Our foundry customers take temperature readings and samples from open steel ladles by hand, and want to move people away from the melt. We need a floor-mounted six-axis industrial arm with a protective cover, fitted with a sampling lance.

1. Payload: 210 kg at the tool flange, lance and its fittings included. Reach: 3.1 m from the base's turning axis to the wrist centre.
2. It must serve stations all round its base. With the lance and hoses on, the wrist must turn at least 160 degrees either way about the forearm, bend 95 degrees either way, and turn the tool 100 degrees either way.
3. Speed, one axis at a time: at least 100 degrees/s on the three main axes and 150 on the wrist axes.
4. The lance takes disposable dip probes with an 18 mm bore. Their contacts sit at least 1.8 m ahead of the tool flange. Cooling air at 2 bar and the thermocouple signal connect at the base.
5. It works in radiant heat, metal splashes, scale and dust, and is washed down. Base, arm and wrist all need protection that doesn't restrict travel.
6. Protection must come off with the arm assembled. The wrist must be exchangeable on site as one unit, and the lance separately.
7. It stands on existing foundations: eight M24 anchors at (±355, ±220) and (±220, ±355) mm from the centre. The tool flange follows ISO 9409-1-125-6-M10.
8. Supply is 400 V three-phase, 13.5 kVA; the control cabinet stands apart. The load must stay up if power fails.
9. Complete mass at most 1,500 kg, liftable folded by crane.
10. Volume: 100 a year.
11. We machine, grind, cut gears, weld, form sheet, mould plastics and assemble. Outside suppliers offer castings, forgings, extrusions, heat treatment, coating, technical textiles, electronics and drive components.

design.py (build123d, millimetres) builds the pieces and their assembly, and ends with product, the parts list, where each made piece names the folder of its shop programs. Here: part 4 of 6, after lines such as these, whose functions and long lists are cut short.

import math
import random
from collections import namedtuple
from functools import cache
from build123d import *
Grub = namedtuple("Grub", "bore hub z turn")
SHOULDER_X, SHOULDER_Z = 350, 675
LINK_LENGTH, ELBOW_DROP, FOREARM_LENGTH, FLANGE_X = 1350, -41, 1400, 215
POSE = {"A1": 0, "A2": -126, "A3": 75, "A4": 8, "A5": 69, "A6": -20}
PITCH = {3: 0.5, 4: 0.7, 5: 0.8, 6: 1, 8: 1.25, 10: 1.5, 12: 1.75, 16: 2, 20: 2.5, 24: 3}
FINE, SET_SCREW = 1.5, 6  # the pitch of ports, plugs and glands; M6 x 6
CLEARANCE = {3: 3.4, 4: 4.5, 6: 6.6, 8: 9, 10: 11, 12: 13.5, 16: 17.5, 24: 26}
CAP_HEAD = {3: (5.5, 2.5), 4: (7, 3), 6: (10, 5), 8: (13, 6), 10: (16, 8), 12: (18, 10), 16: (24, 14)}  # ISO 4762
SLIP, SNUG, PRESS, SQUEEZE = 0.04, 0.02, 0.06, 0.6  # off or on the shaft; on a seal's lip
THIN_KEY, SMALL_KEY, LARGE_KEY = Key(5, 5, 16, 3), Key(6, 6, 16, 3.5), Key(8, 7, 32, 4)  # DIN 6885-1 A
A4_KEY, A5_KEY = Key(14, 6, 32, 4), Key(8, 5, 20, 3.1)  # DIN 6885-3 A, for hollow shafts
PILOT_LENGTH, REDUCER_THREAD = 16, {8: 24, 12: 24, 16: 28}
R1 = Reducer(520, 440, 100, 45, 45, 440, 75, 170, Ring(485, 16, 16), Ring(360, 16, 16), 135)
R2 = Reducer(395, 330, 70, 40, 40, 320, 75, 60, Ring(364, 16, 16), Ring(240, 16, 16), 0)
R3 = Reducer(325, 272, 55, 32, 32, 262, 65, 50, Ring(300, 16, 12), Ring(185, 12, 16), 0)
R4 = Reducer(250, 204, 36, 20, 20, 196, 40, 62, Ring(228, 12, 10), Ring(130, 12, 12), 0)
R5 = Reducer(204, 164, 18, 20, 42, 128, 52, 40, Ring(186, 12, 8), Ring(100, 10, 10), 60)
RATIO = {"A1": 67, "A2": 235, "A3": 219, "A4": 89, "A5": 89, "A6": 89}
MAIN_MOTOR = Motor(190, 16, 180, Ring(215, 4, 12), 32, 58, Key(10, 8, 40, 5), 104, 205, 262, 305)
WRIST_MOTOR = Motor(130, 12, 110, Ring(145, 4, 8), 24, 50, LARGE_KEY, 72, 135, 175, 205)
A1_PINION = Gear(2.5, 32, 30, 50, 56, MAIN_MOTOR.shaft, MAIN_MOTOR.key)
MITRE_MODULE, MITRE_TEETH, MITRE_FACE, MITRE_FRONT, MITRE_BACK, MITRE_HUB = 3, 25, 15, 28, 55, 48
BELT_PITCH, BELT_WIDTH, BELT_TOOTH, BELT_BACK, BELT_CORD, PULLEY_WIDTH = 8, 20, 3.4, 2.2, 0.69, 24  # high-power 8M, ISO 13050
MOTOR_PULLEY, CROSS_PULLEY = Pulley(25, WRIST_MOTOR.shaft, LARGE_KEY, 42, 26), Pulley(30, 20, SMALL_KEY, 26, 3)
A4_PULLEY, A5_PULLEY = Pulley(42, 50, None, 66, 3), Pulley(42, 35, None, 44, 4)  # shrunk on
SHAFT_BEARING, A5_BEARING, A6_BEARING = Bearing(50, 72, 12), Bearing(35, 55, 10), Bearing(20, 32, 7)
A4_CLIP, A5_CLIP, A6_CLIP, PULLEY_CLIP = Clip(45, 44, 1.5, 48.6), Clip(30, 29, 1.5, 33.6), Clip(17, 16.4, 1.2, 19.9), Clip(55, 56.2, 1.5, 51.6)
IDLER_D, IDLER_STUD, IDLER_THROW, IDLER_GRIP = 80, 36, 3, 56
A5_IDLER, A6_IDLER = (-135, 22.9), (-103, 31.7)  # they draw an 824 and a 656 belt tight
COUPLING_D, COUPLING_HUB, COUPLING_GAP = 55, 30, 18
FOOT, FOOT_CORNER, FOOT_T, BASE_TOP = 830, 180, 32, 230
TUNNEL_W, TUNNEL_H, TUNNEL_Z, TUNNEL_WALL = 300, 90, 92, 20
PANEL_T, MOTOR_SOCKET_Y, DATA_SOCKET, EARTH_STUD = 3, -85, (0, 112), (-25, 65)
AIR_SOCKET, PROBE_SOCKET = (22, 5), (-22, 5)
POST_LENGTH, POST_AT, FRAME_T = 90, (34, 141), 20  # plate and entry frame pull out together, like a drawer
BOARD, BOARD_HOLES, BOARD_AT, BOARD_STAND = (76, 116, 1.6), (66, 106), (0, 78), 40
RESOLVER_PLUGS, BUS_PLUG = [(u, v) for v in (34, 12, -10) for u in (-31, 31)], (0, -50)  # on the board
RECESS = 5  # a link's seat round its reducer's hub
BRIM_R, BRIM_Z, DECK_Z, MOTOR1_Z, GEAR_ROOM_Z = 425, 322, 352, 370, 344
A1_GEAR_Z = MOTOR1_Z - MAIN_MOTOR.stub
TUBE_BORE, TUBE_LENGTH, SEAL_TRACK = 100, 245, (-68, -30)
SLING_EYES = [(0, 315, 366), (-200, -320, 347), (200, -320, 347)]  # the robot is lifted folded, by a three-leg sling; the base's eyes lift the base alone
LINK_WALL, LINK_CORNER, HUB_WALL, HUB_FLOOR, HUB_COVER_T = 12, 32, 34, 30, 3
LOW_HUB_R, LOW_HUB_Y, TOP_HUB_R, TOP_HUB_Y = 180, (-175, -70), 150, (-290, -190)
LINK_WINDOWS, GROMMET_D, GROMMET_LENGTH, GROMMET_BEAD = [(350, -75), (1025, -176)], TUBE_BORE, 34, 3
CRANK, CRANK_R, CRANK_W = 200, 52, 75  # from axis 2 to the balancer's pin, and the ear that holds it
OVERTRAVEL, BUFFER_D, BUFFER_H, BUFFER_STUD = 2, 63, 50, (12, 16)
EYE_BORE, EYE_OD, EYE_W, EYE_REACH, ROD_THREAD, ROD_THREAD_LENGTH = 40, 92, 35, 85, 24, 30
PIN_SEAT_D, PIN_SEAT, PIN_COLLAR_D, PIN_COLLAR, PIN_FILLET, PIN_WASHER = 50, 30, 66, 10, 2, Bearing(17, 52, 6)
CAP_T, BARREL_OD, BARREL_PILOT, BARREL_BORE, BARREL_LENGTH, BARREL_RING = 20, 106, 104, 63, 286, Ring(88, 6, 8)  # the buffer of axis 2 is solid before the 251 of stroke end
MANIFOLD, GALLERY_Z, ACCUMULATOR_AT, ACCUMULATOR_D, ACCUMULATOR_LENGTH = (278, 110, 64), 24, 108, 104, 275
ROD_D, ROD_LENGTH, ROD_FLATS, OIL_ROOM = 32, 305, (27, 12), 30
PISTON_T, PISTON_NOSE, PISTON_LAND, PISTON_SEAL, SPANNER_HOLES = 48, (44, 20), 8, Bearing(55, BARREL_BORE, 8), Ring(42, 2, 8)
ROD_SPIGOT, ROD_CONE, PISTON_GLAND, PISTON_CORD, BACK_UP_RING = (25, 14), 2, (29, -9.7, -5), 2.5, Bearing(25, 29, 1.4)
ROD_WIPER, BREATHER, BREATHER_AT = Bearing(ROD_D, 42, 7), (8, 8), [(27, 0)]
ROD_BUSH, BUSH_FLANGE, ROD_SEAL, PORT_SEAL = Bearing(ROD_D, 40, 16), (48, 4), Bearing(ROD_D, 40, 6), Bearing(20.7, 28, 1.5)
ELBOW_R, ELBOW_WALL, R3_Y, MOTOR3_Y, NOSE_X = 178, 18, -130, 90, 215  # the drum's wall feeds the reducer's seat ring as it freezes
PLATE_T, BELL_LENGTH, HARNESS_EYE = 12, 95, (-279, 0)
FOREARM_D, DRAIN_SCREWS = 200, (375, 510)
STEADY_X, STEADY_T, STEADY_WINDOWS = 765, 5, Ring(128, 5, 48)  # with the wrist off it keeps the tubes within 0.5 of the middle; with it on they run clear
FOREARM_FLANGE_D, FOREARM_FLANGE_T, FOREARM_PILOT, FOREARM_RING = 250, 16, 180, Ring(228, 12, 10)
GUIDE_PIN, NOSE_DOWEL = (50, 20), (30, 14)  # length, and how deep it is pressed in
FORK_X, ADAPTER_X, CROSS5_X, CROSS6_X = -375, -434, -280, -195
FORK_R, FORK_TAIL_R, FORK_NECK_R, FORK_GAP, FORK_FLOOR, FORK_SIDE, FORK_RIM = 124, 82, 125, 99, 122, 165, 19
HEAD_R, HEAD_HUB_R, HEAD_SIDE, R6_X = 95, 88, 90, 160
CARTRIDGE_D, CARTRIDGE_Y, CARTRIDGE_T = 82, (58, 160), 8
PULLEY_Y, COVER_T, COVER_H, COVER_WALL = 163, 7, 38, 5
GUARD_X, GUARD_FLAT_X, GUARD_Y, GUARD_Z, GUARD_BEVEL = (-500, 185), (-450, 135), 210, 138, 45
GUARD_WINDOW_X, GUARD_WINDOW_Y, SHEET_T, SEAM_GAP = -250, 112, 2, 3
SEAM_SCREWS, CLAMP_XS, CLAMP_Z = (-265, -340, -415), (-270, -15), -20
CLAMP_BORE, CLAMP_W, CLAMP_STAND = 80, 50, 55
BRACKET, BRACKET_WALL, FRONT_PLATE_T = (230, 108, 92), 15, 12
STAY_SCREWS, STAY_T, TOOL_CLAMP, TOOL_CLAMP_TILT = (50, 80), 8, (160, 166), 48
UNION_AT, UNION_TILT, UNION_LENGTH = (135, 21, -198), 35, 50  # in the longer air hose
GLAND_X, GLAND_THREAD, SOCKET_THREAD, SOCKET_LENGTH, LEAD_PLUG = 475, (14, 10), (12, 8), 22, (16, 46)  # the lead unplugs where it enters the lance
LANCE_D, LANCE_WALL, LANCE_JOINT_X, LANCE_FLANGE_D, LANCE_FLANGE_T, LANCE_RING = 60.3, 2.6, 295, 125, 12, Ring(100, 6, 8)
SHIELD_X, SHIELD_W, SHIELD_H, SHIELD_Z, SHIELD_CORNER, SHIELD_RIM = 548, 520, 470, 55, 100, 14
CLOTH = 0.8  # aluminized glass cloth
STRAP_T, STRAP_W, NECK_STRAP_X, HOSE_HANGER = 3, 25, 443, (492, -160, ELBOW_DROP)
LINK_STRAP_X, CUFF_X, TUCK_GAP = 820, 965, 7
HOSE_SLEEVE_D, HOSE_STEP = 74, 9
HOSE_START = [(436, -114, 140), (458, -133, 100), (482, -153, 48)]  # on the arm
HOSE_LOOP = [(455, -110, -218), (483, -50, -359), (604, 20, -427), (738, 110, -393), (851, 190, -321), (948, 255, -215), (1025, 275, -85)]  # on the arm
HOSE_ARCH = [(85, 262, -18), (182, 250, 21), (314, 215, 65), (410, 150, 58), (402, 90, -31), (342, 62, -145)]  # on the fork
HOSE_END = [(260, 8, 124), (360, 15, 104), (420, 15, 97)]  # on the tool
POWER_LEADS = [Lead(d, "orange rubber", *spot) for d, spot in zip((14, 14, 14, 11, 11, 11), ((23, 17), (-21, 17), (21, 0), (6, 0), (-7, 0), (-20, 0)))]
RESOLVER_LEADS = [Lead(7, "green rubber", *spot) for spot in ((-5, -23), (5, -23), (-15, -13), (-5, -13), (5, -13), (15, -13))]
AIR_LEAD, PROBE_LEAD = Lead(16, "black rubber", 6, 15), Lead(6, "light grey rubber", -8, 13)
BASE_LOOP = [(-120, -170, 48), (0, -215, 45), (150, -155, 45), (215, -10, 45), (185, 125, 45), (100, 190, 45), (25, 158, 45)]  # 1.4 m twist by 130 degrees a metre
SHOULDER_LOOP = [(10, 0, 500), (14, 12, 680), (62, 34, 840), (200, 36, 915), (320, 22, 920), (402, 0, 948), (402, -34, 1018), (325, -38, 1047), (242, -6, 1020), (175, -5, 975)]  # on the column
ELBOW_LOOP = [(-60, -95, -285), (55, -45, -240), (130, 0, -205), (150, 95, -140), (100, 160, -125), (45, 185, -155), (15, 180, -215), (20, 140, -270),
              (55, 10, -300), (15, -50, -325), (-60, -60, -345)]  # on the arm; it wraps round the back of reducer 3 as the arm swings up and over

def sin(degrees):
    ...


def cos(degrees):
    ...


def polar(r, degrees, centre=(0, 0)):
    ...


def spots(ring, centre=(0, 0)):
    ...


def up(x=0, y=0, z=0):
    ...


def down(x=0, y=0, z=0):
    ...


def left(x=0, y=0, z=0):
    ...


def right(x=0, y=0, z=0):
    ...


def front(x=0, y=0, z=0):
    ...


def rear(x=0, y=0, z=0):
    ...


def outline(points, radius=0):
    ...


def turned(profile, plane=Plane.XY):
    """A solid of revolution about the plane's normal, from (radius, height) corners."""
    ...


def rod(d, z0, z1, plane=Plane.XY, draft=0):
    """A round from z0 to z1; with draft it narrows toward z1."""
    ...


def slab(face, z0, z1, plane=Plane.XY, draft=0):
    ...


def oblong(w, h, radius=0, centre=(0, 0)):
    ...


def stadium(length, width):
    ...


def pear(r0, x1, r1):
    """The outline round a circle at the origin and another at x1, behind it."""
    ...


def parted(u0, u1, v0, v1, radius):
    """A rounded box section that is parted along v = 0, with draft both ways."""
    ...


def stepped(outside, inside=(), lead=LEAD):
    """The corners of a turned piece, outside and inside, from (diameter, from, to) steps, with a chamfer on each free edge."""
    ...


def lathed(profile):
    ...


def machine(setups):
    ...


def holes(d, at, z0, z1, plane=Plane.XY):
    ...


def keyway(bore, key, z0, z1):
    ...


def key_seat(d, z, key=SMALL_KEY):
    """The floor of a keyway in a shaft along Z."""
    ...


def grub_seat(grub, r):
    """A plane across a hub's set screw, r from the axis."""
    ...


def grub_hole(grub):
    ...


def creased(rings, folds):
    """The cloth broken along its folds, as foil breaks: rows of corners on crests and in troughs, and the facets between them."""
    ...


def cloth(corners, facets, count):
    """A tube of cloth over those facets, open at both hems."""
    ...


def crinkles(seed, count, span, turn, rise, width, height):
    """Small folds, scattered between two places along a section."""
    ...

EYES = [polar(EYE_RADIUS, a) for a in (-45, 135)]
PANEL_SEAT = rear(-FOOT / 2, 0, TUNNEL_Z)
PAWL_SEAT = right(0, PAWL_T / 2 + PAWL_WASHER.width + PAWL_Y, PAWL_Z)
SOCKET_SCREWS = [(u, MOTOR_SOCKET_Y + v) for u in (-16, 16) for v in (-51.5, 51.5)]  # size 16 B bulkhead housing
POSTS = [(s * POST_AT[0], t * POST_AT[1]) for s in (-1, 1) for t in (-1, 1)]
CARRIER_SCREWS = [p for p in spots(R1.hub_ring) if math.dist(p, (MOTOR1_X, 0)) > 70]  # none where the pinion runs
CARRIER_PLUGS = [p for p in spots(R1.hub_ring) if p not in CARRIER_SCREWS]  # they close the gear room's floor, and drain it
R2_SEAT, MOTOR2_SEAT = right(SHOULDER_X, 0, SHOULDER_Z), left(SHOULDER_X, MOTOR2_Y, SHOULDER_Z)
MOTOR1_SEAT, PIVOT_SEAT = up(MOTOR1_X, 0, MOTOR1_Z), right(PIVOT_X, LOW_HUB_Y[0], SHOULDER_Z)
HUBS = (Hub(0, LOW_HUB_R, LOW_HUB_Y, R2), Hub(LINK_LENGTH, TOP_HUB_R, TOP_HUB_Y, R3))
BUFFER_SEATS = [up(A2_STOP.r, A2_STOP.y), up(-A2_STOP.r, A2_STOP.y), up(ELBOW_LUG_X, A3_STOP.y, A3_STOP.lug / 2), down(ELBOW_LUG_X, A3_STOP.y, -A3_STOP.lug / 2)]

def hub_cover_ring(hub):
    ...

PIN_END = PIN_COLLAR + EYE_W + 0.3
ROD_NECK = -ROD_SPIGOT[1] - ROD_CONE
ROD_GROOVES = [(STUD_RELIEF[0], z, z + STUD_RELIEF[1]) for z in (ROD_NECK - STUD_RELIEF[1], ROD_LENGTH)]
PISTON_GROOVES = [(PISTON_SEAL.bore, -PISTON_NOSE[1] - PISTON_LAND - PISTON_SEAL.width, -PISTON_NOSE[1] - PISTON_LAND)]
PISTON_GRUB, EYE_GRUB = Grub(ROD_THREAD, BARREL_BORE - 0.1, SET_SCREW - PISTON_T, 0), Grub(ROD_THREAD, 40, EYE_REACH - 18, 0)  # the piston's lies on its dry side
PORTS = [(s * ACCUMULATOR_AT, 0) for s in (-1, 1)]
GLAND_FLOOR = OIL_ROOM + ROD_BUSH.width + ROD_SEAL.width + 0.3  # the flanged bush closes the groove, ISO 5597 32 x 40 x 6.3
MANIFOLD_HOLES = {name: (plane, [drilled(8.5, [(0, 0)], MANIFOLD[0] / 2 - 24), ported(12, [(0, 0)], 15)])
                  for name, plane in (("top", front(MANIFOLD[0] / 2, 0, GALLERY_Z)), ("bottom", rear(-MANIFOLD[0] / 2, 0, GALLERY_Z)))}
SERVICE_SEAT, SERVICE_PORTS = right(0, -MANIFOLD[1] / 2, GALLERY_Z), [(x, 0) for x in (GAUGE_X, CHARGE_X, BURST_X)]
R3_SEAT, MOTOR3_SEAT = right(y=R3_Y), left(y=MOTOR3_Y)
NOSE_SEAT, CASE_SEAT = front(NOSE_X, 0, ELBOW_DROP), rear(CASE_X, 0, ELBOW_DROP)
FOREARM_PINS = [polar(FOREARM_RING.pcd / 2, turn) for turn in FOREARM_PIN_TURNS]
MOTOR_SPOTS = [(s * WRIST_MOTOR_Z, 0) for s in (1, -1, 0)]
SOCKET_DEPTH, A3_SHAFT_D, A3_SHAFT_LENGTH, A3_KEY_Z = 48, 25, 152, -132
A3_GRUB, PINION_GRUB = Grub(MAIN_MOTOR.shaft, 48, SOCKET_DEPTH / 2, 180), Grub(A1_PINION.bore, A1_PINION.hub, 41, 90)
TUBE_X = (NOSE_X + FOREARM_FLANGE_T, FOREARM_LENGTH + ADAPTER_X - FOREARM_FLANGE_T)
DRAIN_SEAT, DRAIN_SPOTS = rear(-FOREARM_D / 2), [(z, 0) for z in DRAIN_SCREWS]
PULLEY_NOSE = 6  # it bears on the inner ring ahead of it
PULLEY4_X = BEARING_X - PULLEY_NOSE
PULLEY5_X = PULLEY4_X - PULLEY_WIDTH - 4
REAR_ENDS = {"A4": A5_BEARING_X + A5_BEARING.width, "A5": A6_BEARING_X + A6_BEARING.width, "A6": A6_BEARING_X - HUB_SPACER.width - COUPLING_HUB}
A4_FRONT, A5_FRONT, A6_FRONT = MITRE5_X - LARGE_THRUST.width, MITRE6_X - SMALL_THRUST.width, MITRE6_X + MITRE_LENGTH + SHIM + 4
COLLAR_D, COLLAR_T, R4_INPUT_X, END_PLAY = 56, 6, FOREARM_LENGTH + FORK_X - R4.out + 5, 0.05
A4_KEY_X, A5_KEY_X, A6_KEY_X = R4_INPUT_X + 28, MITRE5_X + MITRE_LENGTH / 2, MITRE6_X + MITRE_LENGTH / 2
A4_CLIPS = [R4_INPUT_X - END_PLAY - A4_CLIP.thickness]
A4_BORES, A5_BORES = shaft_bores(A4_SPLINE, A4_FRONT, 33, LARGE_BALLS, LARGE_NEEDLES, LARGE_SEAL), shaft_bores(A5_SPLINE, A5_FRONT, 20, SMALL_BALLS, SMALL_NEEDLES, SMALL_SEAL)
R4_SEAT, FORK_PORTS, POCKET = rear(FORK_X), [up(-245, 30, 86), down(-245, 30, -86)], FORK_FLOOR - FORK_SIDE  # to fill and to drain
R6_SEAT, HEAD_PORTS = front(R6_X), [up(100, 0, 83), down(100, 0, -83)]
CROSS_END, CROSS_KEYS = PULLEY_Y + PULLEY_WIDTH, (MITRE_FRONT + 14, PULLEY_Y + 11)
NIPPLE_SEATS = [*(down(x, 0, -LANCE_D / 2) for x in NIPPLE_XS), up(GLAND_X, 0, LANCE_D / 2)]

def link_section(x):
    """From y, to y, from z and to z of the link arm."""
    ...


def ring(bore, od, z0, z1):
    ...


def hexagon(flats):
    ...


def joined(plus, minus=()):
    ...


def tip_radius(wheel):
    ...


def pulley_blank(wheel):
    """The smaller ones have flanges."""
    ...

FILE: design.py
def pulley(wheel, grub=None):
    with BuildPart() as part:
        add(pulley_blank(wheel))
        holes(wheel.bore, [(0, 0)], -wheel.boss, PULLEY_WIDTH)
        keyway(wheel.bore, wheel.key, -wheel.boss, PULLEY_WIDTH)
        machine(grub_hole(grub))
    return part.part


def shaft_pulley(wheel, grub, bearing, z, clip=None):
    """It houses the bearing of the next tube within, which a snap ring or a lip holds from behind."""
    nose = PULLEY_WIDTH + PULLEY_NOSE
    with BuildPart() as part:
        add([*pulley_blank(wheel), rod(wheel.bore + 6, 0, nose)])
        add([rod(grub.bore, z + bearing.width, nose), rod(bearing.od - 0.01, z, z + bearing.width), rod(bearing.od - (0 if clip else 4), -wheel.boss, z)], mode=Mode.SUBTRACT)
        if clip:
            holes(clip.groove, [(0, 0)], z - clip.thickness - 2 * END_PLAY, z)
        machine(grub_hole(grub))
    return part.part


def snap_ring(clip):
    return joined(ring(*sorted((clip.groove, clip.rim)), 0, clip.thickness), slab(oblong(clip.seat, 3, centre=(-clip.seat / 2, 0)), 0, clip.thickness))


def toothed_belt(large, x, small):
    return joined(*(slab(pear(tip_radius(large) + t, x, tip_radius(small) + t), -BELT_WIDTH / 2, BELT_WIDTH / 2) for t in (BELT_BACK, 0)))


def belt_line(wheels):
    """What a belt encloses, anticlockwise round (centre, radius) wheels; a negative radius bears on its back."""
    following = [*wheels[1:], wheels[0]]
    normals = [math.degrees(math.atan2(q[1] - p[1], q[0] - p[0]) - math.acos((r - s) / math.dist(p, q))) for (p, r), (q, s) in zip(wheels, following)]
    with BuildSketch() as sketch:
        with BuildLine():
            for (p, r), (q, s), before, after in zip(wheels, following, [normals[-1], *normals], normals):
                wrap = (after - before) % math.copysign(360, r)
                ThreePointArc(polar(r, before, p), polar(r, before + wrap / 2, p), polar(r, after, p))
                Line(polar(r, after, p), polar(s, after, q))
        make_face()
    return sketch.face()


def wrist_belt(x, idler):
    r, back = tip_radius(CROSS_PULLEY), BELT_BACK
    return joined(*(slab(belt_line([((x, 0), r + t), ((0, 0), r + t), (idler, t - back - IDLER_D / 2)]), -BELT_WIDTH / 2, BELT_WIDTH / 2) for t in (back, 0)))


IDLER_Z = (PULLEY_Y - FORK_FLOOR, CROSS_END - FORK_FLOOR)


@cache
def idler_stud():
    """A spanner turns it about its off-centre screw until the belt is tight."""
    screw, top = up(IDLER_THROW), IDLER_Z[1] + 8
    return joined([rod(IDLER_STUD, 0, IDLER_Z[1]), rod(IDLER_STUD + 10, IDLER_Z[0] + 6, IDLER_Z[1] - 6), slab(hexagon(27), IDLER_Z[1], top)],
                  [rod(CLEARANCE[8], 0, top, screw), rod(14, IDLER_GRIP, top, screw)])


@cache
def idler_roller():
    return joined(ring(IDLER_STUD + 0.1, IDLER_D, *IDLER_Z), rod(IDLER_STUD + 10.1, IDLER_Z[0] + 5.95, IDLER_Z[1] - 5.95))


@cache
def bush(bearing):
    return joined(ring(bearing.bore, bearing.od, 0, bearing.width))


def u_cup(seal):
    """Open toward the oil."""
    lip = (seal.od - seal.bore) / 3
    return joined(ring(seal.bore, seal.od, 0, seal.width), ring(seal.bore + lip, seal.od - lip, 0.4 * seal.width, seal.width))


def lip_seal(seal):
    return u_cup(seal._replace(bore=seal.bore - 2 * SQUEEZE, od=seal.od + SQUEEZE / 2))


def race(bearing, play=0):
    section, w = bearing.od - bearing.bore, bearing.width
    balls = rod(bearing.bore + 0.72 * section + 2 * play, 0.3 * w - play, 0.7 * w + play)
    return [rod(bearing.bore + 0.32 * section + 2 * play, 0, w), balls]


@cache
def inner_ring(bearing):
    return joined(race(bearing), rod(bearing.bore, 0, bearing.width))


@cache
def outer_ring(bearing):
    return joined(rod(bearing.od, 0, bearing.width), race(bearing, 0.05))


def pressed_in(bearing):
    return bush(bearing._replace(bore=bearing.bore + 0.08, od=bearing.od + PRESS))


@cache
def cap_screw(m, length):
    d, socket = CAP_HEAD[m]
    return joined(turned([(0, -length), (m / 2 - 0.6, -length), (m / 2, 0.6 - length), (m / 2, 0), (d / 2, 0), (d / 2, 0.9 * m), (0.44 * d, m), (0, m)]), slab(hexagon(socket), 0.45 * m, m))


@cache
def button_screw(m, length):
    r, h = 0.875 * m, 0.55 * m
    return joined(turned([(0, -length), (m / 2 - 0.6, -length), (m / 2, 0.6 - length), (m / 2, 0), (r, 0), (r, 0.15 * h), (0.9 * r, 0.4 * h), (0.42 * r, h), (0, h)]), slab(hexagon(m // 2 + 1), 0.3 * h, h))

@cache
def nut(m, flats, height):
    return joined(slab(hexagon(flats), 0, height), rod(m, 0, height))


@cache
def dowel(d, length):
    return lathed(stepped([(d + SNUG, 0, length)], lead=0.6))


@cache
def headless(m, length):
    return joined(lathed(stepped([(m, -length, 0)])), slab(hexagon(m / 2), -0.4 * length, 0))


@cache
def fitting(m, thread, flats, d, length, bore=0):
    """A hexagon on a male thread or spigot, with a round body of that length."""
    return joined([rod(m, -thread, 0), slab(hexagon(flats), 0, 7), lathed(stepped([(d, 0, length)]))], [rod(bore, -thread, length)] if bore else ())


def hose_union():
    return joined([rod(13, 0, UNION_LENGTH), *(slab(hexagon(17), z, z + 12) for z in (0, UNION_LENGTH - 12))], rod(8, 0, UNION_LENGTH))


def lance_socket():
    """IEC 61076-2-101"""
    return lathed(stepped([(19, -GLAND_THREAD[1], SOCKET_LENGTH - 12), (SOCKET_THREAD[0], SOCKET_LENGTH - 12, SOCKET_LENGTH)], [(GLAND_THREAD[0], -GLAND_THREAD[1], 0), (0, 0, SOCKET_LENGTH)]))


def lead_plug():
    d, length = LEAD_PLUG
    return lathed(stepped([(d, -SOCKET_THREAD[1], length - 14), (d - 4, length - 10, length)], [(SOCKET_THREAD[0], -SOCKET_THREAD[1], 0), (0, 0, length)], 0.5))


BRANCH_LENGTH, BRANCH_Y = 34, 10


def air_branch():
    """It is the nut of the coupling's bulkhead thread."""
    outlets = [rod(6, 16, BRANCH_LENGTH, up(y=side * BRANCH_Y)) for side in (-1, 1)]
    return joined(slab(oblong(20, 36, 6), 0, BRANCH_LENGTH), [rod(12, 0, 15), slab(stadium(28, 8), 15, 21, up().rotated((0, 0, 90))), *outlets])


def earth_lug():
    return joined([slab(Pos(5, 0) * stadium(22, 12), 0, 1), rod(6, 0, 12, up(12))], rod(6.4, 0, 1))


@cache
def lifting_eye(m, eye, shank):
    with BuildPart() as part:
        with Locations(Pos(0, 0, 0.9 * eye - 0.5) * Rot(90, 0, 0)):
            Torus(0.7 * eye, 0.2 * eye)
        add([rod(m, -shank, 0), rod(eye, 0, 11, draft=20)])
    return part.part


@cache
def rod_end():
    return joined([lathed(stepped([(EYE_OD, -EYE_W / 2, EYE_W / 2)], lead=4)).rotate(Axis.X, 90), rod(34, 0, 56), rod(EYE_GRUB.hub, 56, EYE_REACH)],
                  [rod(EYE_BORE, -EYE_W, EYE_W, left()), *(rod(EYE_BORE + 2 * PIN_FILLET, EYE_W / 2, EYE_W / 2 - 3, side, 45) for side in (left(), right())),
                   rod(ROD_THREAD, EYE_REACH - ROD_THREAD_LENGTH - 4, EYE_REACH), rod(SET_SCREW, 0, EYE_GRUB.hub, grub_seat(EYE_GRUB, 0))])


def rod_wiper():
    """Its lip points away from the oil."""
    return u_cup(ROD_WIPER._replace(bore=ROD_D - 2 * SQUEEZE, od=ROD_WIPER.od + 2 * PRESS))


@cache
def accumulator():
    with BuildPart() as part:
        add(rod(ACCUMULATOR_D, 20, ACCUMULATOR_LENGTH))
        fillet(part.edges().filter_by(GeomType.CIRCLE), 40)
        add(fitting(20, 14, 32, 30, 22, 10))
    return part.part


def o_ring(bore, cord):
    with BuildPart() as part:
        Torus((bore + cord) / 2, cord / 2)
    return part.part


@cache
def stop_buffer(d):
    return lathed(stepped([(BUFFER_STUD[0], -BUFFER_STUD[1], 0), (d, 0, BUFFER_H)]))


def pressure_gauge():
    return joined([fitting(12, 12, 17, 14, 12), lathed(stepped([(50, 12, 36)]))], rod(44, 34, 36))


def flanged_bush(bearing, flange):
    return joined([pressed_in(bearing), ring(bearing.bore + 0.08, flange[0], -flange[1], 0)])


def carrier_plug():
    return joined(lathed(stepped([(24, -6, 0), (CLEARANCE[16] + SQUEEZE, 0, 20)])), slab(hexagon(5), -6, -2))


def jaws_at(turns, z0, z1):
    jaw = slab(outline([polar(17, -15), polar(40, -15), polar(40, 15), polar(17, 15)]), z0, z1) & rod(COUPLING_D, z0, z1)
    return [Rot(0, 0, turn) * jaw for turn in turns]


def coupling_hub(grub, key=None):
    """The middle of the spider is the origin."""
    face, back = COUPLING_GAP / 2, COUPLING_GAP / 2 + COUPLING_HUB
    with BuildPart() as part:
        add([ring(grub.bore, COUPLING_D, face, back), *jaws_at(range(30, 360, 120), 2 - face, face)])
        if key:
            keyway(grub.bore, key, face, back)
        machine(grub_hole(grub))
    return part.part


def coupling_spider():
    z = COUPLING_GAP / 2 - 0.7
    return joined(ring(27, COUPLING_D - 1, -z, z), jaws_at(range(30, 360, 60), -z, z))


def motor_connector():
    with BuildPart() as part:
        add([slab(oblong(43, 113, 4), 0, 5), slab(oblong(43, 93, 5), 5, 29), slab(oblong(34, 84, 3), -20, 0)])
        add(slab(oblong(35, 85, 3), 14, 29), mode=Mode.SUBTRACT)
        add([Pos(u, v) * rod(4, 14, 26) for u in (-10, 0, 10) for v in range(-35, 36, 10)])
        holes(CLEARANCE[4], [(u, v - MOTOR_SOCKET_Y) for u, v in SOCKET_SCREWS], 0, 5)
    return part.part


def data_connector():
    return joined([rod(25, -14, 0), slab(hexagon(30), 0, 4), rod(23, 4, 24)], rod(18, 10, 24))


@cache
def hose_clamp():
    """Its foot stands on the origin, and the hose runs along X."""
    hose, r = front(z=CLAMP_STAND), CLAMP_BORE / 2
    ears = slab(oblong(26, CLAMP_BORE + 40, 4), CLAMP_STAND - 5, CLAMP_STAND + 5)
    heads = [Pos(0, s * (r + 12)) * rod(10, CLAMP_STAND - 10, CLAMP_STAND + 11) for s in (-1, 1)]
    return joined([rod(CLAMP_BORE + 8, -CLAMP_W / 2, CLAMP_W / 2, hose), ears, *heads, rod(22, 0, 16), rod(44, 0, 3)], [rod(CLAMP_BORE, -CLAMP_W, CLAMP_W, hose), rod(8, 0, 13)])


# Where the links stand

BASE = Rot(0, 0, 180)
COLUMN = BASE * Rot(0, 0, POSE["A1"])
LINK = COLUMN * Pos(SHOULDER_X, 0, SHOULDER_Z) * Rot(0, POSE["A2"], 0)
ARM = LINK * Pos(LINK_LENGTH, 0, 0) * Rot(0, POSE["A3"], 0)
WRIST = ARM * Pos(FOREARM_LENGTH, 0, ELBOW_DROP)
FORK = WRIST * Rot(POSE["A4"], 0, 0)
HEAD = FORK * Rot(0, POSE["A5"], 0)
TOOL = HEAD * Pos(FLANGE_X, 0, 0) * Rot(POSE["A6"], 0, 0)


def point(frame, *p):
    return (frame * Pos(*p)).position


def way(frame, *d):
    return point(frame, *d) - frame.position


def on(frame, plane, z=0, turn=0):
    return frame * plane.location * Pos(0, 0, z) * Rot(0, 0, turn)


def each(seat, at, z=0, under=False):
    """A place at each spot of a seat, z above it; under: facing the other way."""
    return [seat * Pos(u, v, z) * Rot(180 * under, 0, 0) for u, v in at]


# The tool's hoses, in their sleeve

CLAMPS = [*(on(FORK, left(x, GUARD_Y, CLAMP_Z)) for x in CLAMP_XS), on(TOOL, left(TOOL_CLAMP[0], -BRACKET[1] / 2, TOOL_CLAMP[1]), turn=TOOL_CLAMP_TILT)]
HOSE_GRIPS = [on(ARM, front(*HOSE_HANGER)), *(clamp * Pos(0, 0, CLAMP_STAND) for clamp in CLAMPS)]


def gripped(k, *ends):
    return [point(HOSE_GRIPS[k], s * CLAMP_W / 2, 0, 0) for s in ends or (-1, 1)]


def along(body, frame, points):
    return [(body, point(frame, *p)) for p in points]


HOSE_ROUTES = [
    [*along("arm", ARM, HOSE_START), *along("arm", Location(), gripped(0, 1, -1)), *along("arm", ARM, HOSE_LOOP), *along("fork", Location(), gripped(1) + gripped(2, -1, -0.05))],
    [*along("fork", Location(), gripped(2, 0.05, 1)), *along("fork", FORK, HOSE_ARCH), *along("tool", Location(), gripped(3)), *along("tool", TOOL, HOSE_END)]]


def hose_facets(route):
    path, across, rings = Edge.make_spline([p for _, p in route]), Vector(0, 1, 0), []
    steps = round(path.length / HOSE_STEP)
    for k in range(steps + 1):
        centre, ahead = path @ (k / steps), path % (k / steps)
        across = (across - ahead * across.dot(ahead)).normalized()
        rings.append([centre + (across * cos(a) + ahead.cross(across) * sin(a)) * HOSE_SLEEVE_D / 2 for a in range(0, 360, 9)])
    corners, facets, count = creased(rings, crinkles(5, steps // 2, (9, 91), (30, 130), (4, 14), 30, 9))
    for grip in HOSE_GRIPS:
        centre, axis = grip.position, way(grip, 1, 0, 0)
        for k, p in enumerate(corners):
            offset = p - centre - axis * (p - centre).dot(axis)
            if abs((p - centre).dot(axis)) < 1.4 * CLAMP_W and offset.length < CLAMP_BORE:
                offset = p - path @ (k >= count) if k < count or k >= len(corners) - count else offset
                corners[k] = p - offset + offset.normalized() * (CLAMP_BORE / 2 - CLOTH)
    return corners, facets, count


def hose_sleeve(k):
    return cloth(*hose_facets(HOSE_ROUTES[k]))


# The harness. A stop: its body, its point and, where that is fixed, its heading.

def straight(body, seat, *heights):
    return [(body, point(seat, 0, 0, z), way(seat, 0, 0, heights[-1] - heights[0]).normalized()) for z in heights]


def headed(stops):
    legs = [(b[1] - a[1]).normalized() for a, b in zip(stops, stops[1:])]
    return [(*stop, (a + b).normalized())[:3] for stop, a, b in zip(stops, [legs[0], *legs], [*legs, legs[-1]])]


def sections(stops, start, across):
    """The bundle's section at each stop, carried both ways from one of them with no twist."""
    stops, found = headed(stops), {}
    for run in (range(start, len(stops)), range(start, -1, -1)):
        side = across
        for k in run:
            body, centre, heading = stops[k]
            side = (side - heading * side.dot(heading)).normalized()
            found[k] = body, Plane(centre, side, heading).location
    return [found[k] for k in sorted(found)]


UP_THE_TUBE = [*along("base", BASE, BASE_LOOP), ("base", point(BASE, 0, 75, 45), way(BASE, 0, -1, 0)), *straight("base", BASE, 120, 180),
               *straight("column", COLUMN * Pos(0, 0, MOTOR1_Z - 25), 0, GROMMET_LENGTH)]
THROUGH_THE_LINK = [*straight("link", on(LINK, right(*LINK_WINDOWS[0])), 0, GROMMET_LENGTH),
                    *(("link", point(LINK, x, y, 0), way(LINK, 1, slope, 0).normalized()) for x, y, slope in ((398, -160, -0.15), (675, -200, -0.17), (982, -252, 0))),
                    *straight("link", on(LINK, left(*LINK_WINDOWS[1])), -GROMMET_LENGTH, 0)]
LINK_ENTRY = len(UP_THE_TUBE) + len(SHOULDER_LOOP)
HARNESS = sections([*UP_THE_TUBE, *along("column", COLUMN, SHOULDER_LOOP[:5]), *along("link", COLUMN, SHOULDER_LOOP[5:]), *THROUGH_THE_LINK,
                    *along("link", ARM, ELBOW_LOOP[:1]), *along("arm", ARM, ELBOW_LOOP[1:]),
                    *straight("arm", on(ARM, CASE_SEAT, -GROMMET_BEAD) * Pos(*HARNESS_EYE), 0, GROMMET_LENGTH)], LINK_ENTRY, way(LINK, 0, 0, 1))
TUBE_GROMMET, *GROMMETS = (HARNESS[k][1] for k in (len(UP_THE_TUBE) - 2, LINK_ENTRY, LINK_ENTRY + len(THROUGH_THE_LINK) - 2, -2))
LEADS = [*POWER_LEADS, *RESOLVER_LEADS, AIR_LEAD, PROBE_LEAD]
ARM_LEADS = [lead for lead in LEADS if lead not in POWER_LEADS[:2] + RESOLVER_LEADS[:2]]
LEAD_ENDS = dict(zip(LEADS, [*((u, MOTOR_SOCKET_Y + v, PANEL_T - 20) for v in (-16, 0, 16) for u in (8.5, -8.5)),  # behind the connector plate
                             *((BOARD_AT[0] + u, BOARD_AT[1] - v, -BOARD_STAND - BOARD[2]) for u, v in RESOLVER_PLUGS),
                             *((*spot, PANEL_T - 14) for spot in (AIR_SOCKET, PROBE_SOCKET))]))


def grommet(leads, *beads):
    """It is slit to each hole, and grips the leads once it is pushed home."""
    with BuildPart() as part:
        add([rod(GROMMET_D + 2 * SQUEEZE, 0, GROMMET_LENGTH), *(rod(GROMMET_D + 2 * GROMMET_BEAD, z, z + GROMMET_BEAD) for z in (*beads, GROMMET_LENGTH - GROMMET_BEAD))])
        for lead in leads:
            holes(lead.d, [(lead.across, lead.over)], 0, GROMMET_LENGTH)
    return part.part


ENTRY_Z = (-POST_LENGTH - FRAME_T, -POST_LENGTH)


def entry_grommet():
    with BuildPart() as part:
        add(slab(oblong(TUNNEL_H - 4, TUNNEL_W - 4, 8), *ENTRY_Z))
        holes(CLEARANCE[4], POSTS, *ENTRY_Z)
        for lead, (u, v, _) in LEAD_ENDS.items():
            holes(lead.d, [(u, v)], *ENTRY_Z)
    return part.part


def tube_liner():
    """It covers the cable tube's lower edge."""
    with BuildPart() as part:
        add([ring(TUBE_BORE - 8, TUBE_BORE + 2 * SQUEEZE, 0, 25), ring(TUBE_BORE - 8, TUBE_BORE + 10, -5, 0)])
        fillet(part.edges().group_by(Axis.Z)[0], 3)
    return part.part


# Straps that are sewn into the jacket

def brim_strap():
    return joined(ring(2 * BRIM_R, 2 * (BRIM_R + STRAP_T), BRIM_Z - 10, BRIM_Z))


def link_strap():
    bands = []
    for t in (STRAP_T, 0):
        with BuildPart() as band:
            for x in (LINK_STRAP_X - STRAP_W / 2, LINK_STRAP_X + STRAP_W / 2):
                y0, y1, z0, z1 = link_section(x)
                add(Plane.YZ.offset(x) * parted(y0 - t, y1 + t, z0 - t, z1 + t, LINK_CORNER + t))
            loft()
        bands.append(band.part)
    return joined(*bands)


def neck_strap():
    """It carries a loop for the hose sleeve."""
    (x, y, z), r = HOSE_HANGER, FOREARM_D / 2
    tab = slab(outline([(NECK_STRAP_X + 14, -r), (NECK_STRAP_X + 18, -r), (x + 2, y), (x - 2, y)]), z - STRAP_W / 2, z + STRAP_W / 2)
    return joined([tab, rod(FOREARM_D + 2 * STRAP_T, 0, STRAP_W, front(NECK_STRAP_X, 0, z)), rod(CLAMP_BORE + 2 * STRAP_T, -STRAP_W / 2, STRAP_W / 2, up(x, y, z))],
                  [rod(FOREARM_D, 0, STRAP_W, front(NECK_STRAP_X, 0, z)), rod(CLAMP_BORE, -STRAP_W, STRAP_W, up(x, y, z))])


# Seats

A1_CASE, A1_HUB = on(BASE, up(z=BASE_TOP)), on(COLUMN, up(z=BASE_TOP))
A2_CASE, A2_HUB = on(COLUMN, R2_SEAT), on(LINK, right())
A3_CASE, A3_HUB = on(ARM, R3_SEAT), on(LINK, right(LINK_LENGTH, R3_Y))
A4_CASE, A4_HUB = on(FORK, R4_SEAT), on(WRIST, R4_SEAT)
A5_CASE, A5_HUB = (on(link, right(y=FORK_FLOOR + R5.flange)) for link in (FORK, HEAD))
A6_CASE, A6_HUB = on(HEAD, R6_SEAT), on(TOOL, front(R6_X - FLANGE_X))
PLATE = on(ARM, CASE_SEAT)
MAIN_SEATS = [on(COLUMN, MOTOR1_SEAT), on(COLUMN, MOTOR2_SEAT, turn=180), on(ARM, MOTOR3_SEAT, turn=90)]
WRIST_SEATS = [PLATE * Pos(u, v, PLATE_T + (0 if u else BELL_LENGTH)) * Rot(0, 0, 90) for u, v in MOTOR_SPOTS]  # plugs and leads lie on the side away from the link arm
ROTOR1 = on(COLUMN, MOTOR1_SEAT, turn=180 / A1_PINION.teeth)
SHAFT4, SHAFT5, SHAFT6 = (on(ARM, front(z=ELBOW_DROP), turn=turn) for turn in (0, POSE["A4"] - 90, POSE["A4"] + 90))
ROTOR4, ROTOR5 = (SHAFT4 * Pos(u, v) for u, v in MOTOR_SPOTS[:2])
CROSS = [on(FORK, left(CROSS5_X)), on(FORK, right(CROSS6_X)), on(HEAD, right())]
INPUT3, INPUT5, INPUT6 = MAIN_SEATS[2] * Pos(0, 0, -MAIN_MOTOR.stub), on(FORK, left()), on(HEAD, front(), turn=-90)
SIDES = [FORK, FORK * Rot(180, 0, 0)]
COVERS = [on(side, left(y=FORK_SIDE)) for side in SIDES]
HUB_COVERS = [on(LINK, right(hub.x, hub.y[0])) for hub in HUBS]
PINS = [on(COLUMN, PIVOT_SEAT), on(LINK, right(0, LOW_HUB_Y[0], CRANK))]
PIVOT, CRANK_PIN = (point(pin, 0, 0, (PIN_COLLAR + PIN_END) / 2) for pin in PINS)
BALANCER, STRETCH = Plane(PIVOT, way(COLUMN, 0, 1, 0).cross(CRANK_PIN - PIVOT), CRANK_PIN - PIVOT).location, (CRANK_PIN - PIVOT).length
BALANCER_HEAD, ROD = (BALANCER * Pos(0, 0, z) for z in (EYE_REACH + CAP_T + BARREL_LENGTH - RECESS, STRETCH - EYE_REACH - ROD_LENGTH))
FLANGES = [on(ARM, NOSE_SEAT), on(WRIST, rear(ADAPTER_X))]
PAWL, SERVICE = on(BASE, PAWL_SEAT), each(on(BALANCER_HEAD, SERVICE_SEAT), SERVICE_PORTS)
SOCKETS, FACE = on(BASE, PANEL_SEAT), on(TOOL, front())
CARD = SOCKETS * Pos(*BOARD_AT, -BOARD_STAND) * Rot(180, 0, 0)
SHIELD, STAY = FACE * Pos(0, 0, SHIELD_X), on(TOOL, right(y=-BRACKET[1] / 2))
IDLERS = [on(FORK, side, FORK_FLOOR) * Pos(*spot) for side, spot in ((left(), A5_IDLER), (right(), A6_IDLER))]
SPIDER = SHAFT6 * Pos(0, 0, REAR_ENDS["A6"] - COUPLING_GAP / 2)
GUSSET_FOOT = TOOL * Pos(SHIELD_X + SHEET_T + 2, 0, LANCE_D / 2)
UNION, GLAND = TOOL * Pos(UNION_AT) * Rot(0, 90 + UNION_TILT, 0), on(TOOL, NIPPLE_SEATS[2])


def at(seat, z, under=False):
    return each(seat, [(0, 0)], z, under)


# Hubs, keyed, shrunk or screwed on, that a set screw secures: the screw, the hub's body and its place

A4_GRUB, A5_GRUB = (Grub(wheel.bore - SLIP, 2 * tip_radius(wheel), 18, turn) for wheel, turn in ((A4_PULLEY, 180), (A5_PULLEY, 90)))
MOTOR_GRUB = Grub(MOTOR_PULLEY.bore, MOTOR_PULLEY.hub, -6, 90)
DRIVING_GRUB, DRIVEN_GRUB = (Grub(bore, COUPLING_D, (COUPLING_GAP + COUPLING_HUB) / 2, 90) for bore in (WRIST_MOTOR.shaft, A6_BEARING.bore - SLIP))
SET_HUBS = {
    "A1 pinion-1": (PINION_GRUB, "A1 rotor", *at(ROTOR1, -MAIN_MOTOR.stub)),
    "A3 input shaft-1": (A3_GRUB, "A3 rotor", INPUT3),
    "A4 pulley-1": (A4_GRUB, "A4 shaft", *at(SHAFT4, PULLEY4_X - PULLEY_WIDTH)),
    "A5 pulley-1": (A5_GRUB, "A5 shaft", *at(SHAFT5, PULLEY5_X - PULLEY_WIDTH)),
    "Motor pulley-1": (MOTOR_GRUB, "A4 rotor", *at(ROTOR4, PULLEY4_X - PULLEY_WIDTH)),
    "Motor pulley-2": (MOTOR_GRUB, "A5 rotor", *at(ROTOR5, PULLEY5_X, True)),
    "Driving hub-1": (DRIVING_GRUB, "A6 shaft", *at(SPIDER, 0, True)),
    "Driven hub-1": (DRIVEN_GRUB, "A6 shaft", SPIDER),
    "Balancer piston-1": (PISTON_GRUB, "balancer rod", ROD),
    "Balancer eye-1": (EYE_GRUB, "balancer", BALANCER),
    "Balancer eye-2": (EYE_GRUB, "balancer rod", *at(BALANCER, STRETCH, True)),
}
SET_BODIES, SET_SEATS = zip(*((body, on(place, grub_seat(grub, grub.bore / 2 + SET_SCREW))) for grub, body, place in SET_HUBS.values()))


def hubs(name):
    return zip(*(rest for copy, (_, *rest) in SET_HUBS.items() if copy.startswith(name)))


# Pieces: what each is, the body that carries each copy, and where the copies stand

Piece = namedtuple("Piece", "spec bodies places")
PAINT, WRIST_PAINT, BLACK, STEEL, STAINLESS, FOIL = "#77797b paint", "#a9adad paint", "black paint", "steel", "stainless steel", "#e6e6ec aluminium"
MAIN_BODIES, MAIN_ROTORS = ["column", "column", "arm"], ["A1 rotor", "A2 rotor", "A3 rotor"]
CROSS_BODIES = ["A5 cross shaft", "A6 cross shaft", "A6 middle shaft"]
END_SEATS = [*(p for seat in (*CROSS, INPUT6) for p in at(seat, MITRE_FRONT, True)), *(p for seat in (*CROSS, INPUT5) for p in at(seat, CROSS_END))]
END_BODIES = [*CROSS_BODIES, "A6 input", *CROSS_BODIES, "A5 input"]
WEBBING, HEAT_SLEEVE = "aramid webbing strap with hook-and-loop ends", "aluminized heat sleeve 80 with hook-and-loop closure"
SHIMS = "laminated steel shim ring, 1.5 peeled to size,"
BELTING = {"material": "rubber", "finish": "black rubber"}
SEALING, CLIPPING = {"material": "rubber FKM", "finish": "brown rubber"}, {"material": "spring steel", "finish": "blackened steel", "flexible": True}
PRESSURE_SEALING = {"material": "rubber PU", "finish": "blue rubber"}
# The motors give their rated power at 1,700 and 2,600 rpm; 4,600 is their top speed.
MAIN_UNIT = "AC servo motor 400 V 6.5 kW, 36 N m rated, 90 N m peak, 4600 rpm, with resolver, winding sensor and 24 V brake 70 N m"
WRIST_UNIT = "AC servo motor 400 V 3 kW, 11 N m rated, 28 N m peak, 4600 rpm, with resolver, winding sensor and 24 V brake 18 N m"
UNIT = {axis: f"{kind}cycloidal reducer {RATIO[axis]}:1, {torque} N m, with main bearings, FKM seals, fill and drain plugs" for axis, kind, torque in (
    ("A1", "hollow ", 4900), ("A2", "", 7000), ("A3", "", 4900), ("A4", "hollow ", 1250), ("A5", "", 1250), ("A6", "", 700))}


def piece(spec, body, places):
    return Piece(spec, [body] * len(places) if isinstance(body, str) else body, places)


def made(material, finish, body, places, **more):
    return piece({"material": material, "finish": finish, **more}, body, places)


def bought(name, body, places, **more):
    return piece({"bought": name, **more}, body, places)


def threads(m, z0, z1, where=((0, 0),), male=False, pitch=None):
    return [{"male": male, "d": m, "pitch": pitch or PITCH[m], "from": [u, v, z0], "to": [u, v, z1]} for u, v in where]


def hub_threads(r):
    return threads(r.hub_ring.m, r.out, r.out - REDUCER_THREAD[r.hub_ring.m], spots(r.hub_ring))


def stud(m, length):
    return threads(m, 0, -length, male=True, pitch=FINE)


def grub_threads(grub):
    ends = [list(grub_seat(grub, d / 2).origin) for d in (grub.hub, grub.bore)]
    return [{"male": False, "d": SET_SCREW, "pitch": PITCH[SET_SCREW], "from": ends[0], "to": ends[1]}]


def case_screws(r, seat):
    return each(seat, spots(r.case_ring), r.flange)


BUFFERS = [on(LINK, seat) for seat in BUFFER_SEATS]
BUFFERING = {"material": "TPU", "finish": "black rubber", "threads": threads(BUFFER_STUD[0], 0, -BUFFER_STUD[1], male=True)}
A5_STUB = [FORK_FLOOR + R5.flange - y for y in (CARTRIDGE_Y[1], CROSS_END - 0.5, CROSS_KEYS[1])]
A6_STUB = [x - R6_X for x in (CARTRIDGE_Y[0], MITRE_FRONT + 0.5, CROSS_KEYS[0])]

PIECES = {
    "Base": made("cast iron", PAINT, "base", [BASE]),
    "Lifting eye": bought("eye bolt DIN 580 M16", "base", each(BASE, EYES, FOOT_T), finish="zinc steel", threads=threads(16, 0, -27, male=True)),
    "A1 reducer case": bought(UNIT["A1"], "base", [A1_CASE], grams=34000, finish="blackened steel"),
    "A1 reducer output": bought(UNIT["A1"], "column", [A1_HUB], grams=108000, finish=STEEL),
    "A1 reducer input": bought(UNIT["A1"], "A1 input", [A1_HUB], grams=11000, finish=STEEL),
    "A1 case screw": bought("ISO4762 M16x70", "base", case_screws(R1, A1_CASE)),
    "A1 wheel": made("case-hardening steel 16MnCr5", STEEL, "A1 input", at(COLUMN, A1_GEAR_Z)),
    "Tube seal": bought("radial shaft seal 110 x 140 x 12 FKM", "A1 input", at(COLUMN, A1_GEAR_Z), **SEALING),
    "Column": made("ductile iron", PAINT, "column", [COLUMN]),
    "A1 carrier screw": bought("ISO4762 M16x160", "column", each(A1_HUB, CARRIER_SCREWS, R1.out - R1.grip, True)),
    "Carrier plug": bought("screw expansion plug 17.5, FKM", "column", each(A1_HUB, CARRIER_PLUGS, R1.out - R1.grip), **SEALING),
    "Sling eye": bought("eye bolt DIN 580 M20", "column", [COLUMN * Pos(spot) for spot in SLING_EYES], finish="zinc steel", threads=threads(20, 0, -30, male=True)),
    "Cable tube": made("steel C45", STEEL, "column", at(COLUMN, MOTOR1_Z)),
    "Main motor stator": bought(MAIN_UNIT, MAIN_BODIES, MAIN_SEATS, grams=15500, finish=BLACK),
    "Main motor rotor": bought(MAIN_UNIT, MAIN_ROTORS, [ROTOR1, *MAIN_SEATS[1:]], grams=7000, finish=STEEL),
    "Main motor brake": bought(MAIN_UNIT, MAIN_BODIES, MAIN_SEATS, grams=3500, finish=BLACK),
    "Main motor resolver": bought(MAIN_UNIT, MAIN_BODIES, MAIN_SEATS, grams=600, finish=BLACK),
    "Main motor screw": bought("ISO4762 M12x35", [b for b in MAIN_BODIES for _ in range(4)],
        [p for s in MAIN_SEATS for p in each(s, spots(MAIN_MOTOR.ring), MAIN_MOTOR.flange)]),
    "A1 pinion": made("case-hardening steel 16MnCr5", STEEL, *hubs("A1 pinion")),
    "A2 reducer case": bought(UNIT["A2"], "column", [A2_CASE], grams=20000, finish="blackened steel"),
    "A2 reducer output": bought(UNIT["A2"], "link", [A2_HUB], grams=76000, finish=STEEL, threads=hub_threads(R2)),
    "A2 reducer input": bought(UNIT["A2"], "A2 rotor", [A2_CASE * Rot(0, 0, 180)], grams=3300, finish=STEEL),
    "A2 case screw": bought("ISO4762 M16x70", "column", case_screws(R2, A2_CASE)),
    "Link arm": made("ductile iron", PAINT, "link", [LINK]),
    "A2 hub screw": bought("ISO4762 M16x55", "link", each(A2_HUB, spots(R2.hub_ring), R2.out + HUB_FLOOR)),
    "Balancer pin": made("alloy steel 42CrMo4", STEEL, ["column", "link"], PINS),
    "Balancer eye": bought("hydraulic rod end, plain bearing 40, M24", *hubs("Balancer eye"), finish="zinc steel",
        threads=threads(24, EYE_REACH, EYE_REACH - 34) + grub_threads(EYE_GRUB)),
    "Balancer cap": made("steel C45", "blackened steel", "balancer", at(BALANCER, EYE_REACH)),
    "Balancer barrel": made("structural steel S355", "blackened steel", "balancer", at(BALANCER, EYE_REACH + CAP_T)),
    "Balancer head": made("steel C45", "blackened steel", "balancer", [BALANCER_HEAD]),
    "Balancer rod": made("hardened shaft steel", "chrome", "balancer rod", [ROD], threads=threads(24, ROD_GROOVES[0][1], -PISTON_T, male=True)),
    "Balancer piston": made("cast iron", STEEL, "balancer rod", [ROD], threads=threads(24, ROD_NECK, -PISTON_T)),
    "Piston seal": bought("piston seal 63 x 55 x 8, polyurethane 94 Shore A, 400 bar", "balancer rod", at(ROD, PISTON_GROOVES[0][1] + 0.1), **PRESSURE_SEALING),
    "Piston O-ring": bought("ORING 25x2.5", "balancer rod", at(ROD, PISTON_GLAND[1] + BACK_UP_RING.width + PISTON_CORD / 2), material="rubber FKM"),
    "Back-up ring": bought("back-up ring 25 x 29 x 1.4, scarf-cut, ISO 3601-4", "balancer rod", at(ROD, PISTON_GLAND[1]), material="PTFE", finish="white plastic", flexible=True),
    "Rod wiper": bought("metal-cased rod wiper 32 x 42 x 7 FKM", "balancer", at(BALANCER_HEAD, MANIFOLD[2] - ROD_WIPER.width), **SEALING),
    "Breather": bought("breather plug M8 with sintered bronze filter, 40 um", "balancer", each(on(BALANCER, down(z=EYE_REACH)), BREATHER_AT), finish="bronze",
        threads=threads(BREATHER[0], 0, -BREATHER[1], male=True)),
    "Rod seal": bought("rod seal 32 x 40 x 6, polyurethane 94 Shore A, 400 bar", "balancer", at(BALANCER_HEAD, GLAND_FLOOR, True), **PRESSURE_SEALING),
    "Rod bush": bought("flanged bronze bush 32 x 40 x 20", "balancer", at(BALANCER_HEAD, OIL_ROOM), material="phosphor bronze", finish="bronze"),
    "Barrel O-ring": bought("ORING 66x3", "balancer", at(BALANCER_HEAD, RECESS + 1.2), material="rubber FKM"),
    "Cap screw": bought("ISO4762 M8x35", "balancer", each(BALANCER, spots(BARREL_RING), EYE_REACH, True)),
    "Head screw": bought("ISO4762 M8x75", "balancer", each(BALANCER_HEAD, spots(BARREL_RING), MANIFOLD[2])),

    "Port washer": bought("bonded sealing washer M20", "balancer", each(BALANCER_HEAD, PORTS, 0, True), finish="zinc steel"),
    "Accumulator": bought("bladder accumulator 1.4 l, 350 bar, nitrogen", "balancer", each(BALANCER_HEAD, PORTS, -PORT_SEAL.width, True), grams=4700, finish=BLACK,
        threads=stud(20, 14)),
    "Filling plug": bought("filling and bleeding plug M12 x 1.5 with seal", "balancer", [on(BALANCER_HEAD, plane) for plane, _ in MANIFOLD_HOLES.values()],
        threads=stud(12, 12), finish=STEEL),
    "Pressure gauge": bought("damped pressure gauge 50, 0 to 400 bar, M12 x 1.5 with seal", "balancer", SERVICE[:1], grams=120, finish=STAINLESS, threads=stud(12, 12)),
    "Charging coupling": bought("charging and let-down coupling with check valve, 630 bar, M12 x 1.5 with seal", "balancer", SERVICE[1:2], finish="zinc steel",
        threads=stud(12, 12)),
    "Burst disc": bought("burst disc plug 300 bar, M12 x 1.5 with seal", "balancer", SERVICE[2:], finish=STAINLESS, threads=stud(12, 12)),
    "Pin washer": bought("hardened end washer 17 x 52 x 6", ["column", "link"], [p for pin in PINS for p in at(pin, PIN_END)], finish=STEEL),
    "Pin screw, thread lock": bought("ISO4762 M16x110", ["column", "link"], [p for pin in PINS for p in at(pin, PIN_END + PIN_WASHER.width)]),
    "Arm housing": made("aluminium A356", PAINT, "arm", [ARM]),
    "A3 reducer case": bought(UNIT["A3"], "arm", [A3_CASE], grams=12000, finish="blackened steel"),
    "A3 reducer output": bought(UNIT["A3"], "link", [A3_HUB], grams=41000, finish=STEEL, threads=hub_threads(R3)),
    "A3 reducer input": bought(UNIT["A3"], "A3 rotor", [A3_CASE * Rot(0, 0, -90)], grams=1600, finish=STEEL),
    "A3 case screw": bought("ISO4762 M12x55", "arm", case_screws(R3, A3_CASE)),
    "A3 hub screw": bought("ISO4762 M16x55", "link", each(A3_HUB, spots(R3.hub_ring), R3.out + HUB_FLOOR)),
    "Shoulder cover": made("steel DC01", PAINT, "link", HUB_COVERS[:1]),
    "Elbow cover": made("steel DC01", PAINT, "link", HUB_COVERS[1:]),
    "Hub cover screw, thread lock": bought("ISO7380 M6x12", "link", [p for s, hub in zip(HUB_COVERS, HUBS) for p in each(s, spots(hub_cover_ring(hub)), HUB_COVER_T)]),
    "A3 input shaft": made("alloy steel 42CrMo4", STEEL, "A3 rotor", [INPUT3]),
    "A3 key": bought("parallel key DIN 6885 A 8 x 7 x 32", "A3 rotor", [INPUT3 * key_seat(A3_SHAFT_D, A3_KEY_Z, LARGE_KEY)], finish=STEEL),
    "Forearm tube": made("stainless steel 304", "#8a8279 stainless steel", "arm", at(SHAFT4, TUBE_X[0])),
    "Drain screw, thread lock": bought("ISO7380 M5x6", "arm", each(on(SHAFT4 * Pos(0, 0, TUBE_X[0]), DRAIN_SEAT), DRAIN_SPOTS), finish=STAINLESS),
    "Forearm flange": made("stainless steel 304", STAINLESS, "arm", FLANGES),
    "Forearm steady": made("stainless steel 304", STAINLESS, "arm", at(SHAFT4, STEADY_X)),
    "Steady bush": bought("flanged plastic bush 55 x 60 x 14", "arm", at(SHAFT4, STEADY_X), material="acetal (POM)", finish="black plastic"),
    "Nose dowel": bought("ISO2338 10x30", "arm", each(FLANGES[0], FOREARM_PINS[:1], -NOSE_DOWEL[1])),
    "Guide pin": bought("ISO2338 10x50", "arm", each(on(WRIST, front(ADAPTER_X)), FOREARM_PINS, GUIDE_PIN[1], True)),
    "Forearm screw": bought("ISO4762 M10x35", "arm", [p for s in FLANGES for p in each(s, spots(FOREARM_RING), FOREARM_FLANGE_T)]),
    "Wrist adapter": made("aluminium 7075-T6", "aluminium", "arm", [on(WRIST, front(ADAPTER_X))]),
    "A4 hub screw": bought("ISO4762 M12x35", "arm", each(FLANGES[1], spots(R4.hub_ring), -4)),
    "A4 reducer case": bought(UNIT["A4"], "fork", [A4_CASE], grams=5500, finish="blackened steel"),
    "A4 reducer output": bought(UNIT["A4"], "arm", [A4_HUB], grams=12500, finish=STEEL, threads=hub_threads(R4)),
    "A4 reducer input": bought(UNIT["A4"], "A4 shaft", [A4_HUB], grams=800, finish=STEEL),
    "A4 case screw": bought("ISO4762 M10x40", "fork", case_screws(R4, A4_CASE)),
    "A4 rear shaft": made("alloy steel 42CrMo4", STEEL, "A4 shaft", [SHAFT4]),
    "A4 shaft": made("alloy steel 42CrMo4", STEEL, "A4 shaft", [SHAFT4]),
    "A5 rear shaft": made("alloy steel 42CrMo4", STEEL, "A5 shaft", [SHAFT5]),
    "A5 shaft": made("case-hardening steel 16MnCr5", STEEL, "A5 shaft", [SHAFT5]),
    "A6 rear shaft": made("alloy steel 42CrMo4", STEEL, "A6 shaft", [SHAFT6]),
    "A6 shaft": made("case-hardening steel 16MnCr5", STEEL, "A6 shaft", [SHAFT6]),
    "A4 key": bought("parallel key DIN 6885-3 A 14 x 6 x 32", "A4 shaft", [SHAFT4 * key_seat(A4_CLIP.seat, A4_KEY_X, A4_KEY)], finish=STEEL),
    "A5 key": bought("parallel key DIN 6885-3 A 8 x 5 x 20", "A5 shaft", [SHAFT5 * key_seat(A5_CLIP.seat, A5_KEY_X, A5_KEY)], finish=STEEL),
    "A6 key": bought("parallel key DIN 6885 A 5 x 5 x 16", "A6 shaft", [SHAFT6 * key_seat(A6_CLIP.seat, A6_KEY_X, THIN_KEY)], finish=STEEL),
    "Large needle bearing": bought("drawn cup needle bearing HK 3012, 30 x 37 x 12", "A4 shaft", at(SHAFT4, A4_FRONT, True), finish=STEEL),
    "Small needle bearing": bought("drawn cup needle bearing HK 1712, 17 x 23 x 12", "A5 shaft", at(SHAFT5, A5_FRONT, True), finish=STEEL),
    "Large shaft seal": bought("radial shaft seal 30 x 37 x 4 FKM", "A4 shaft", at(SHAFT4, A4_BORES[2][1]), **SEALING),
    "Small shaft seal": bought("radial shaft seal 17 x 23 x 3 FKM", "A5 shaft", at(SHAFT5, A5_BORES[2][1]), **SEALING),
    "Large thrust bearing": bought("needle thrust bearing AXK 3047 with two AS washers, 30 x 47 x 4", "A5 shaft", at(SHAFT5, A4_FRONT), finish=STEEL),
    "Small thrust bearing": bought("needle thrust bearing AXK 1730 with two AS washers, 17 x 30 x 4", "A6 shaft", at(SHAFT6, A5_FRONT), finish=STEEL),
    "A4 snap ring": bought("snap ring SW 45", "A4 shaft", [p for x in A4_CLIPS for p in at(SHAFT4, x)], **CLIPPING),
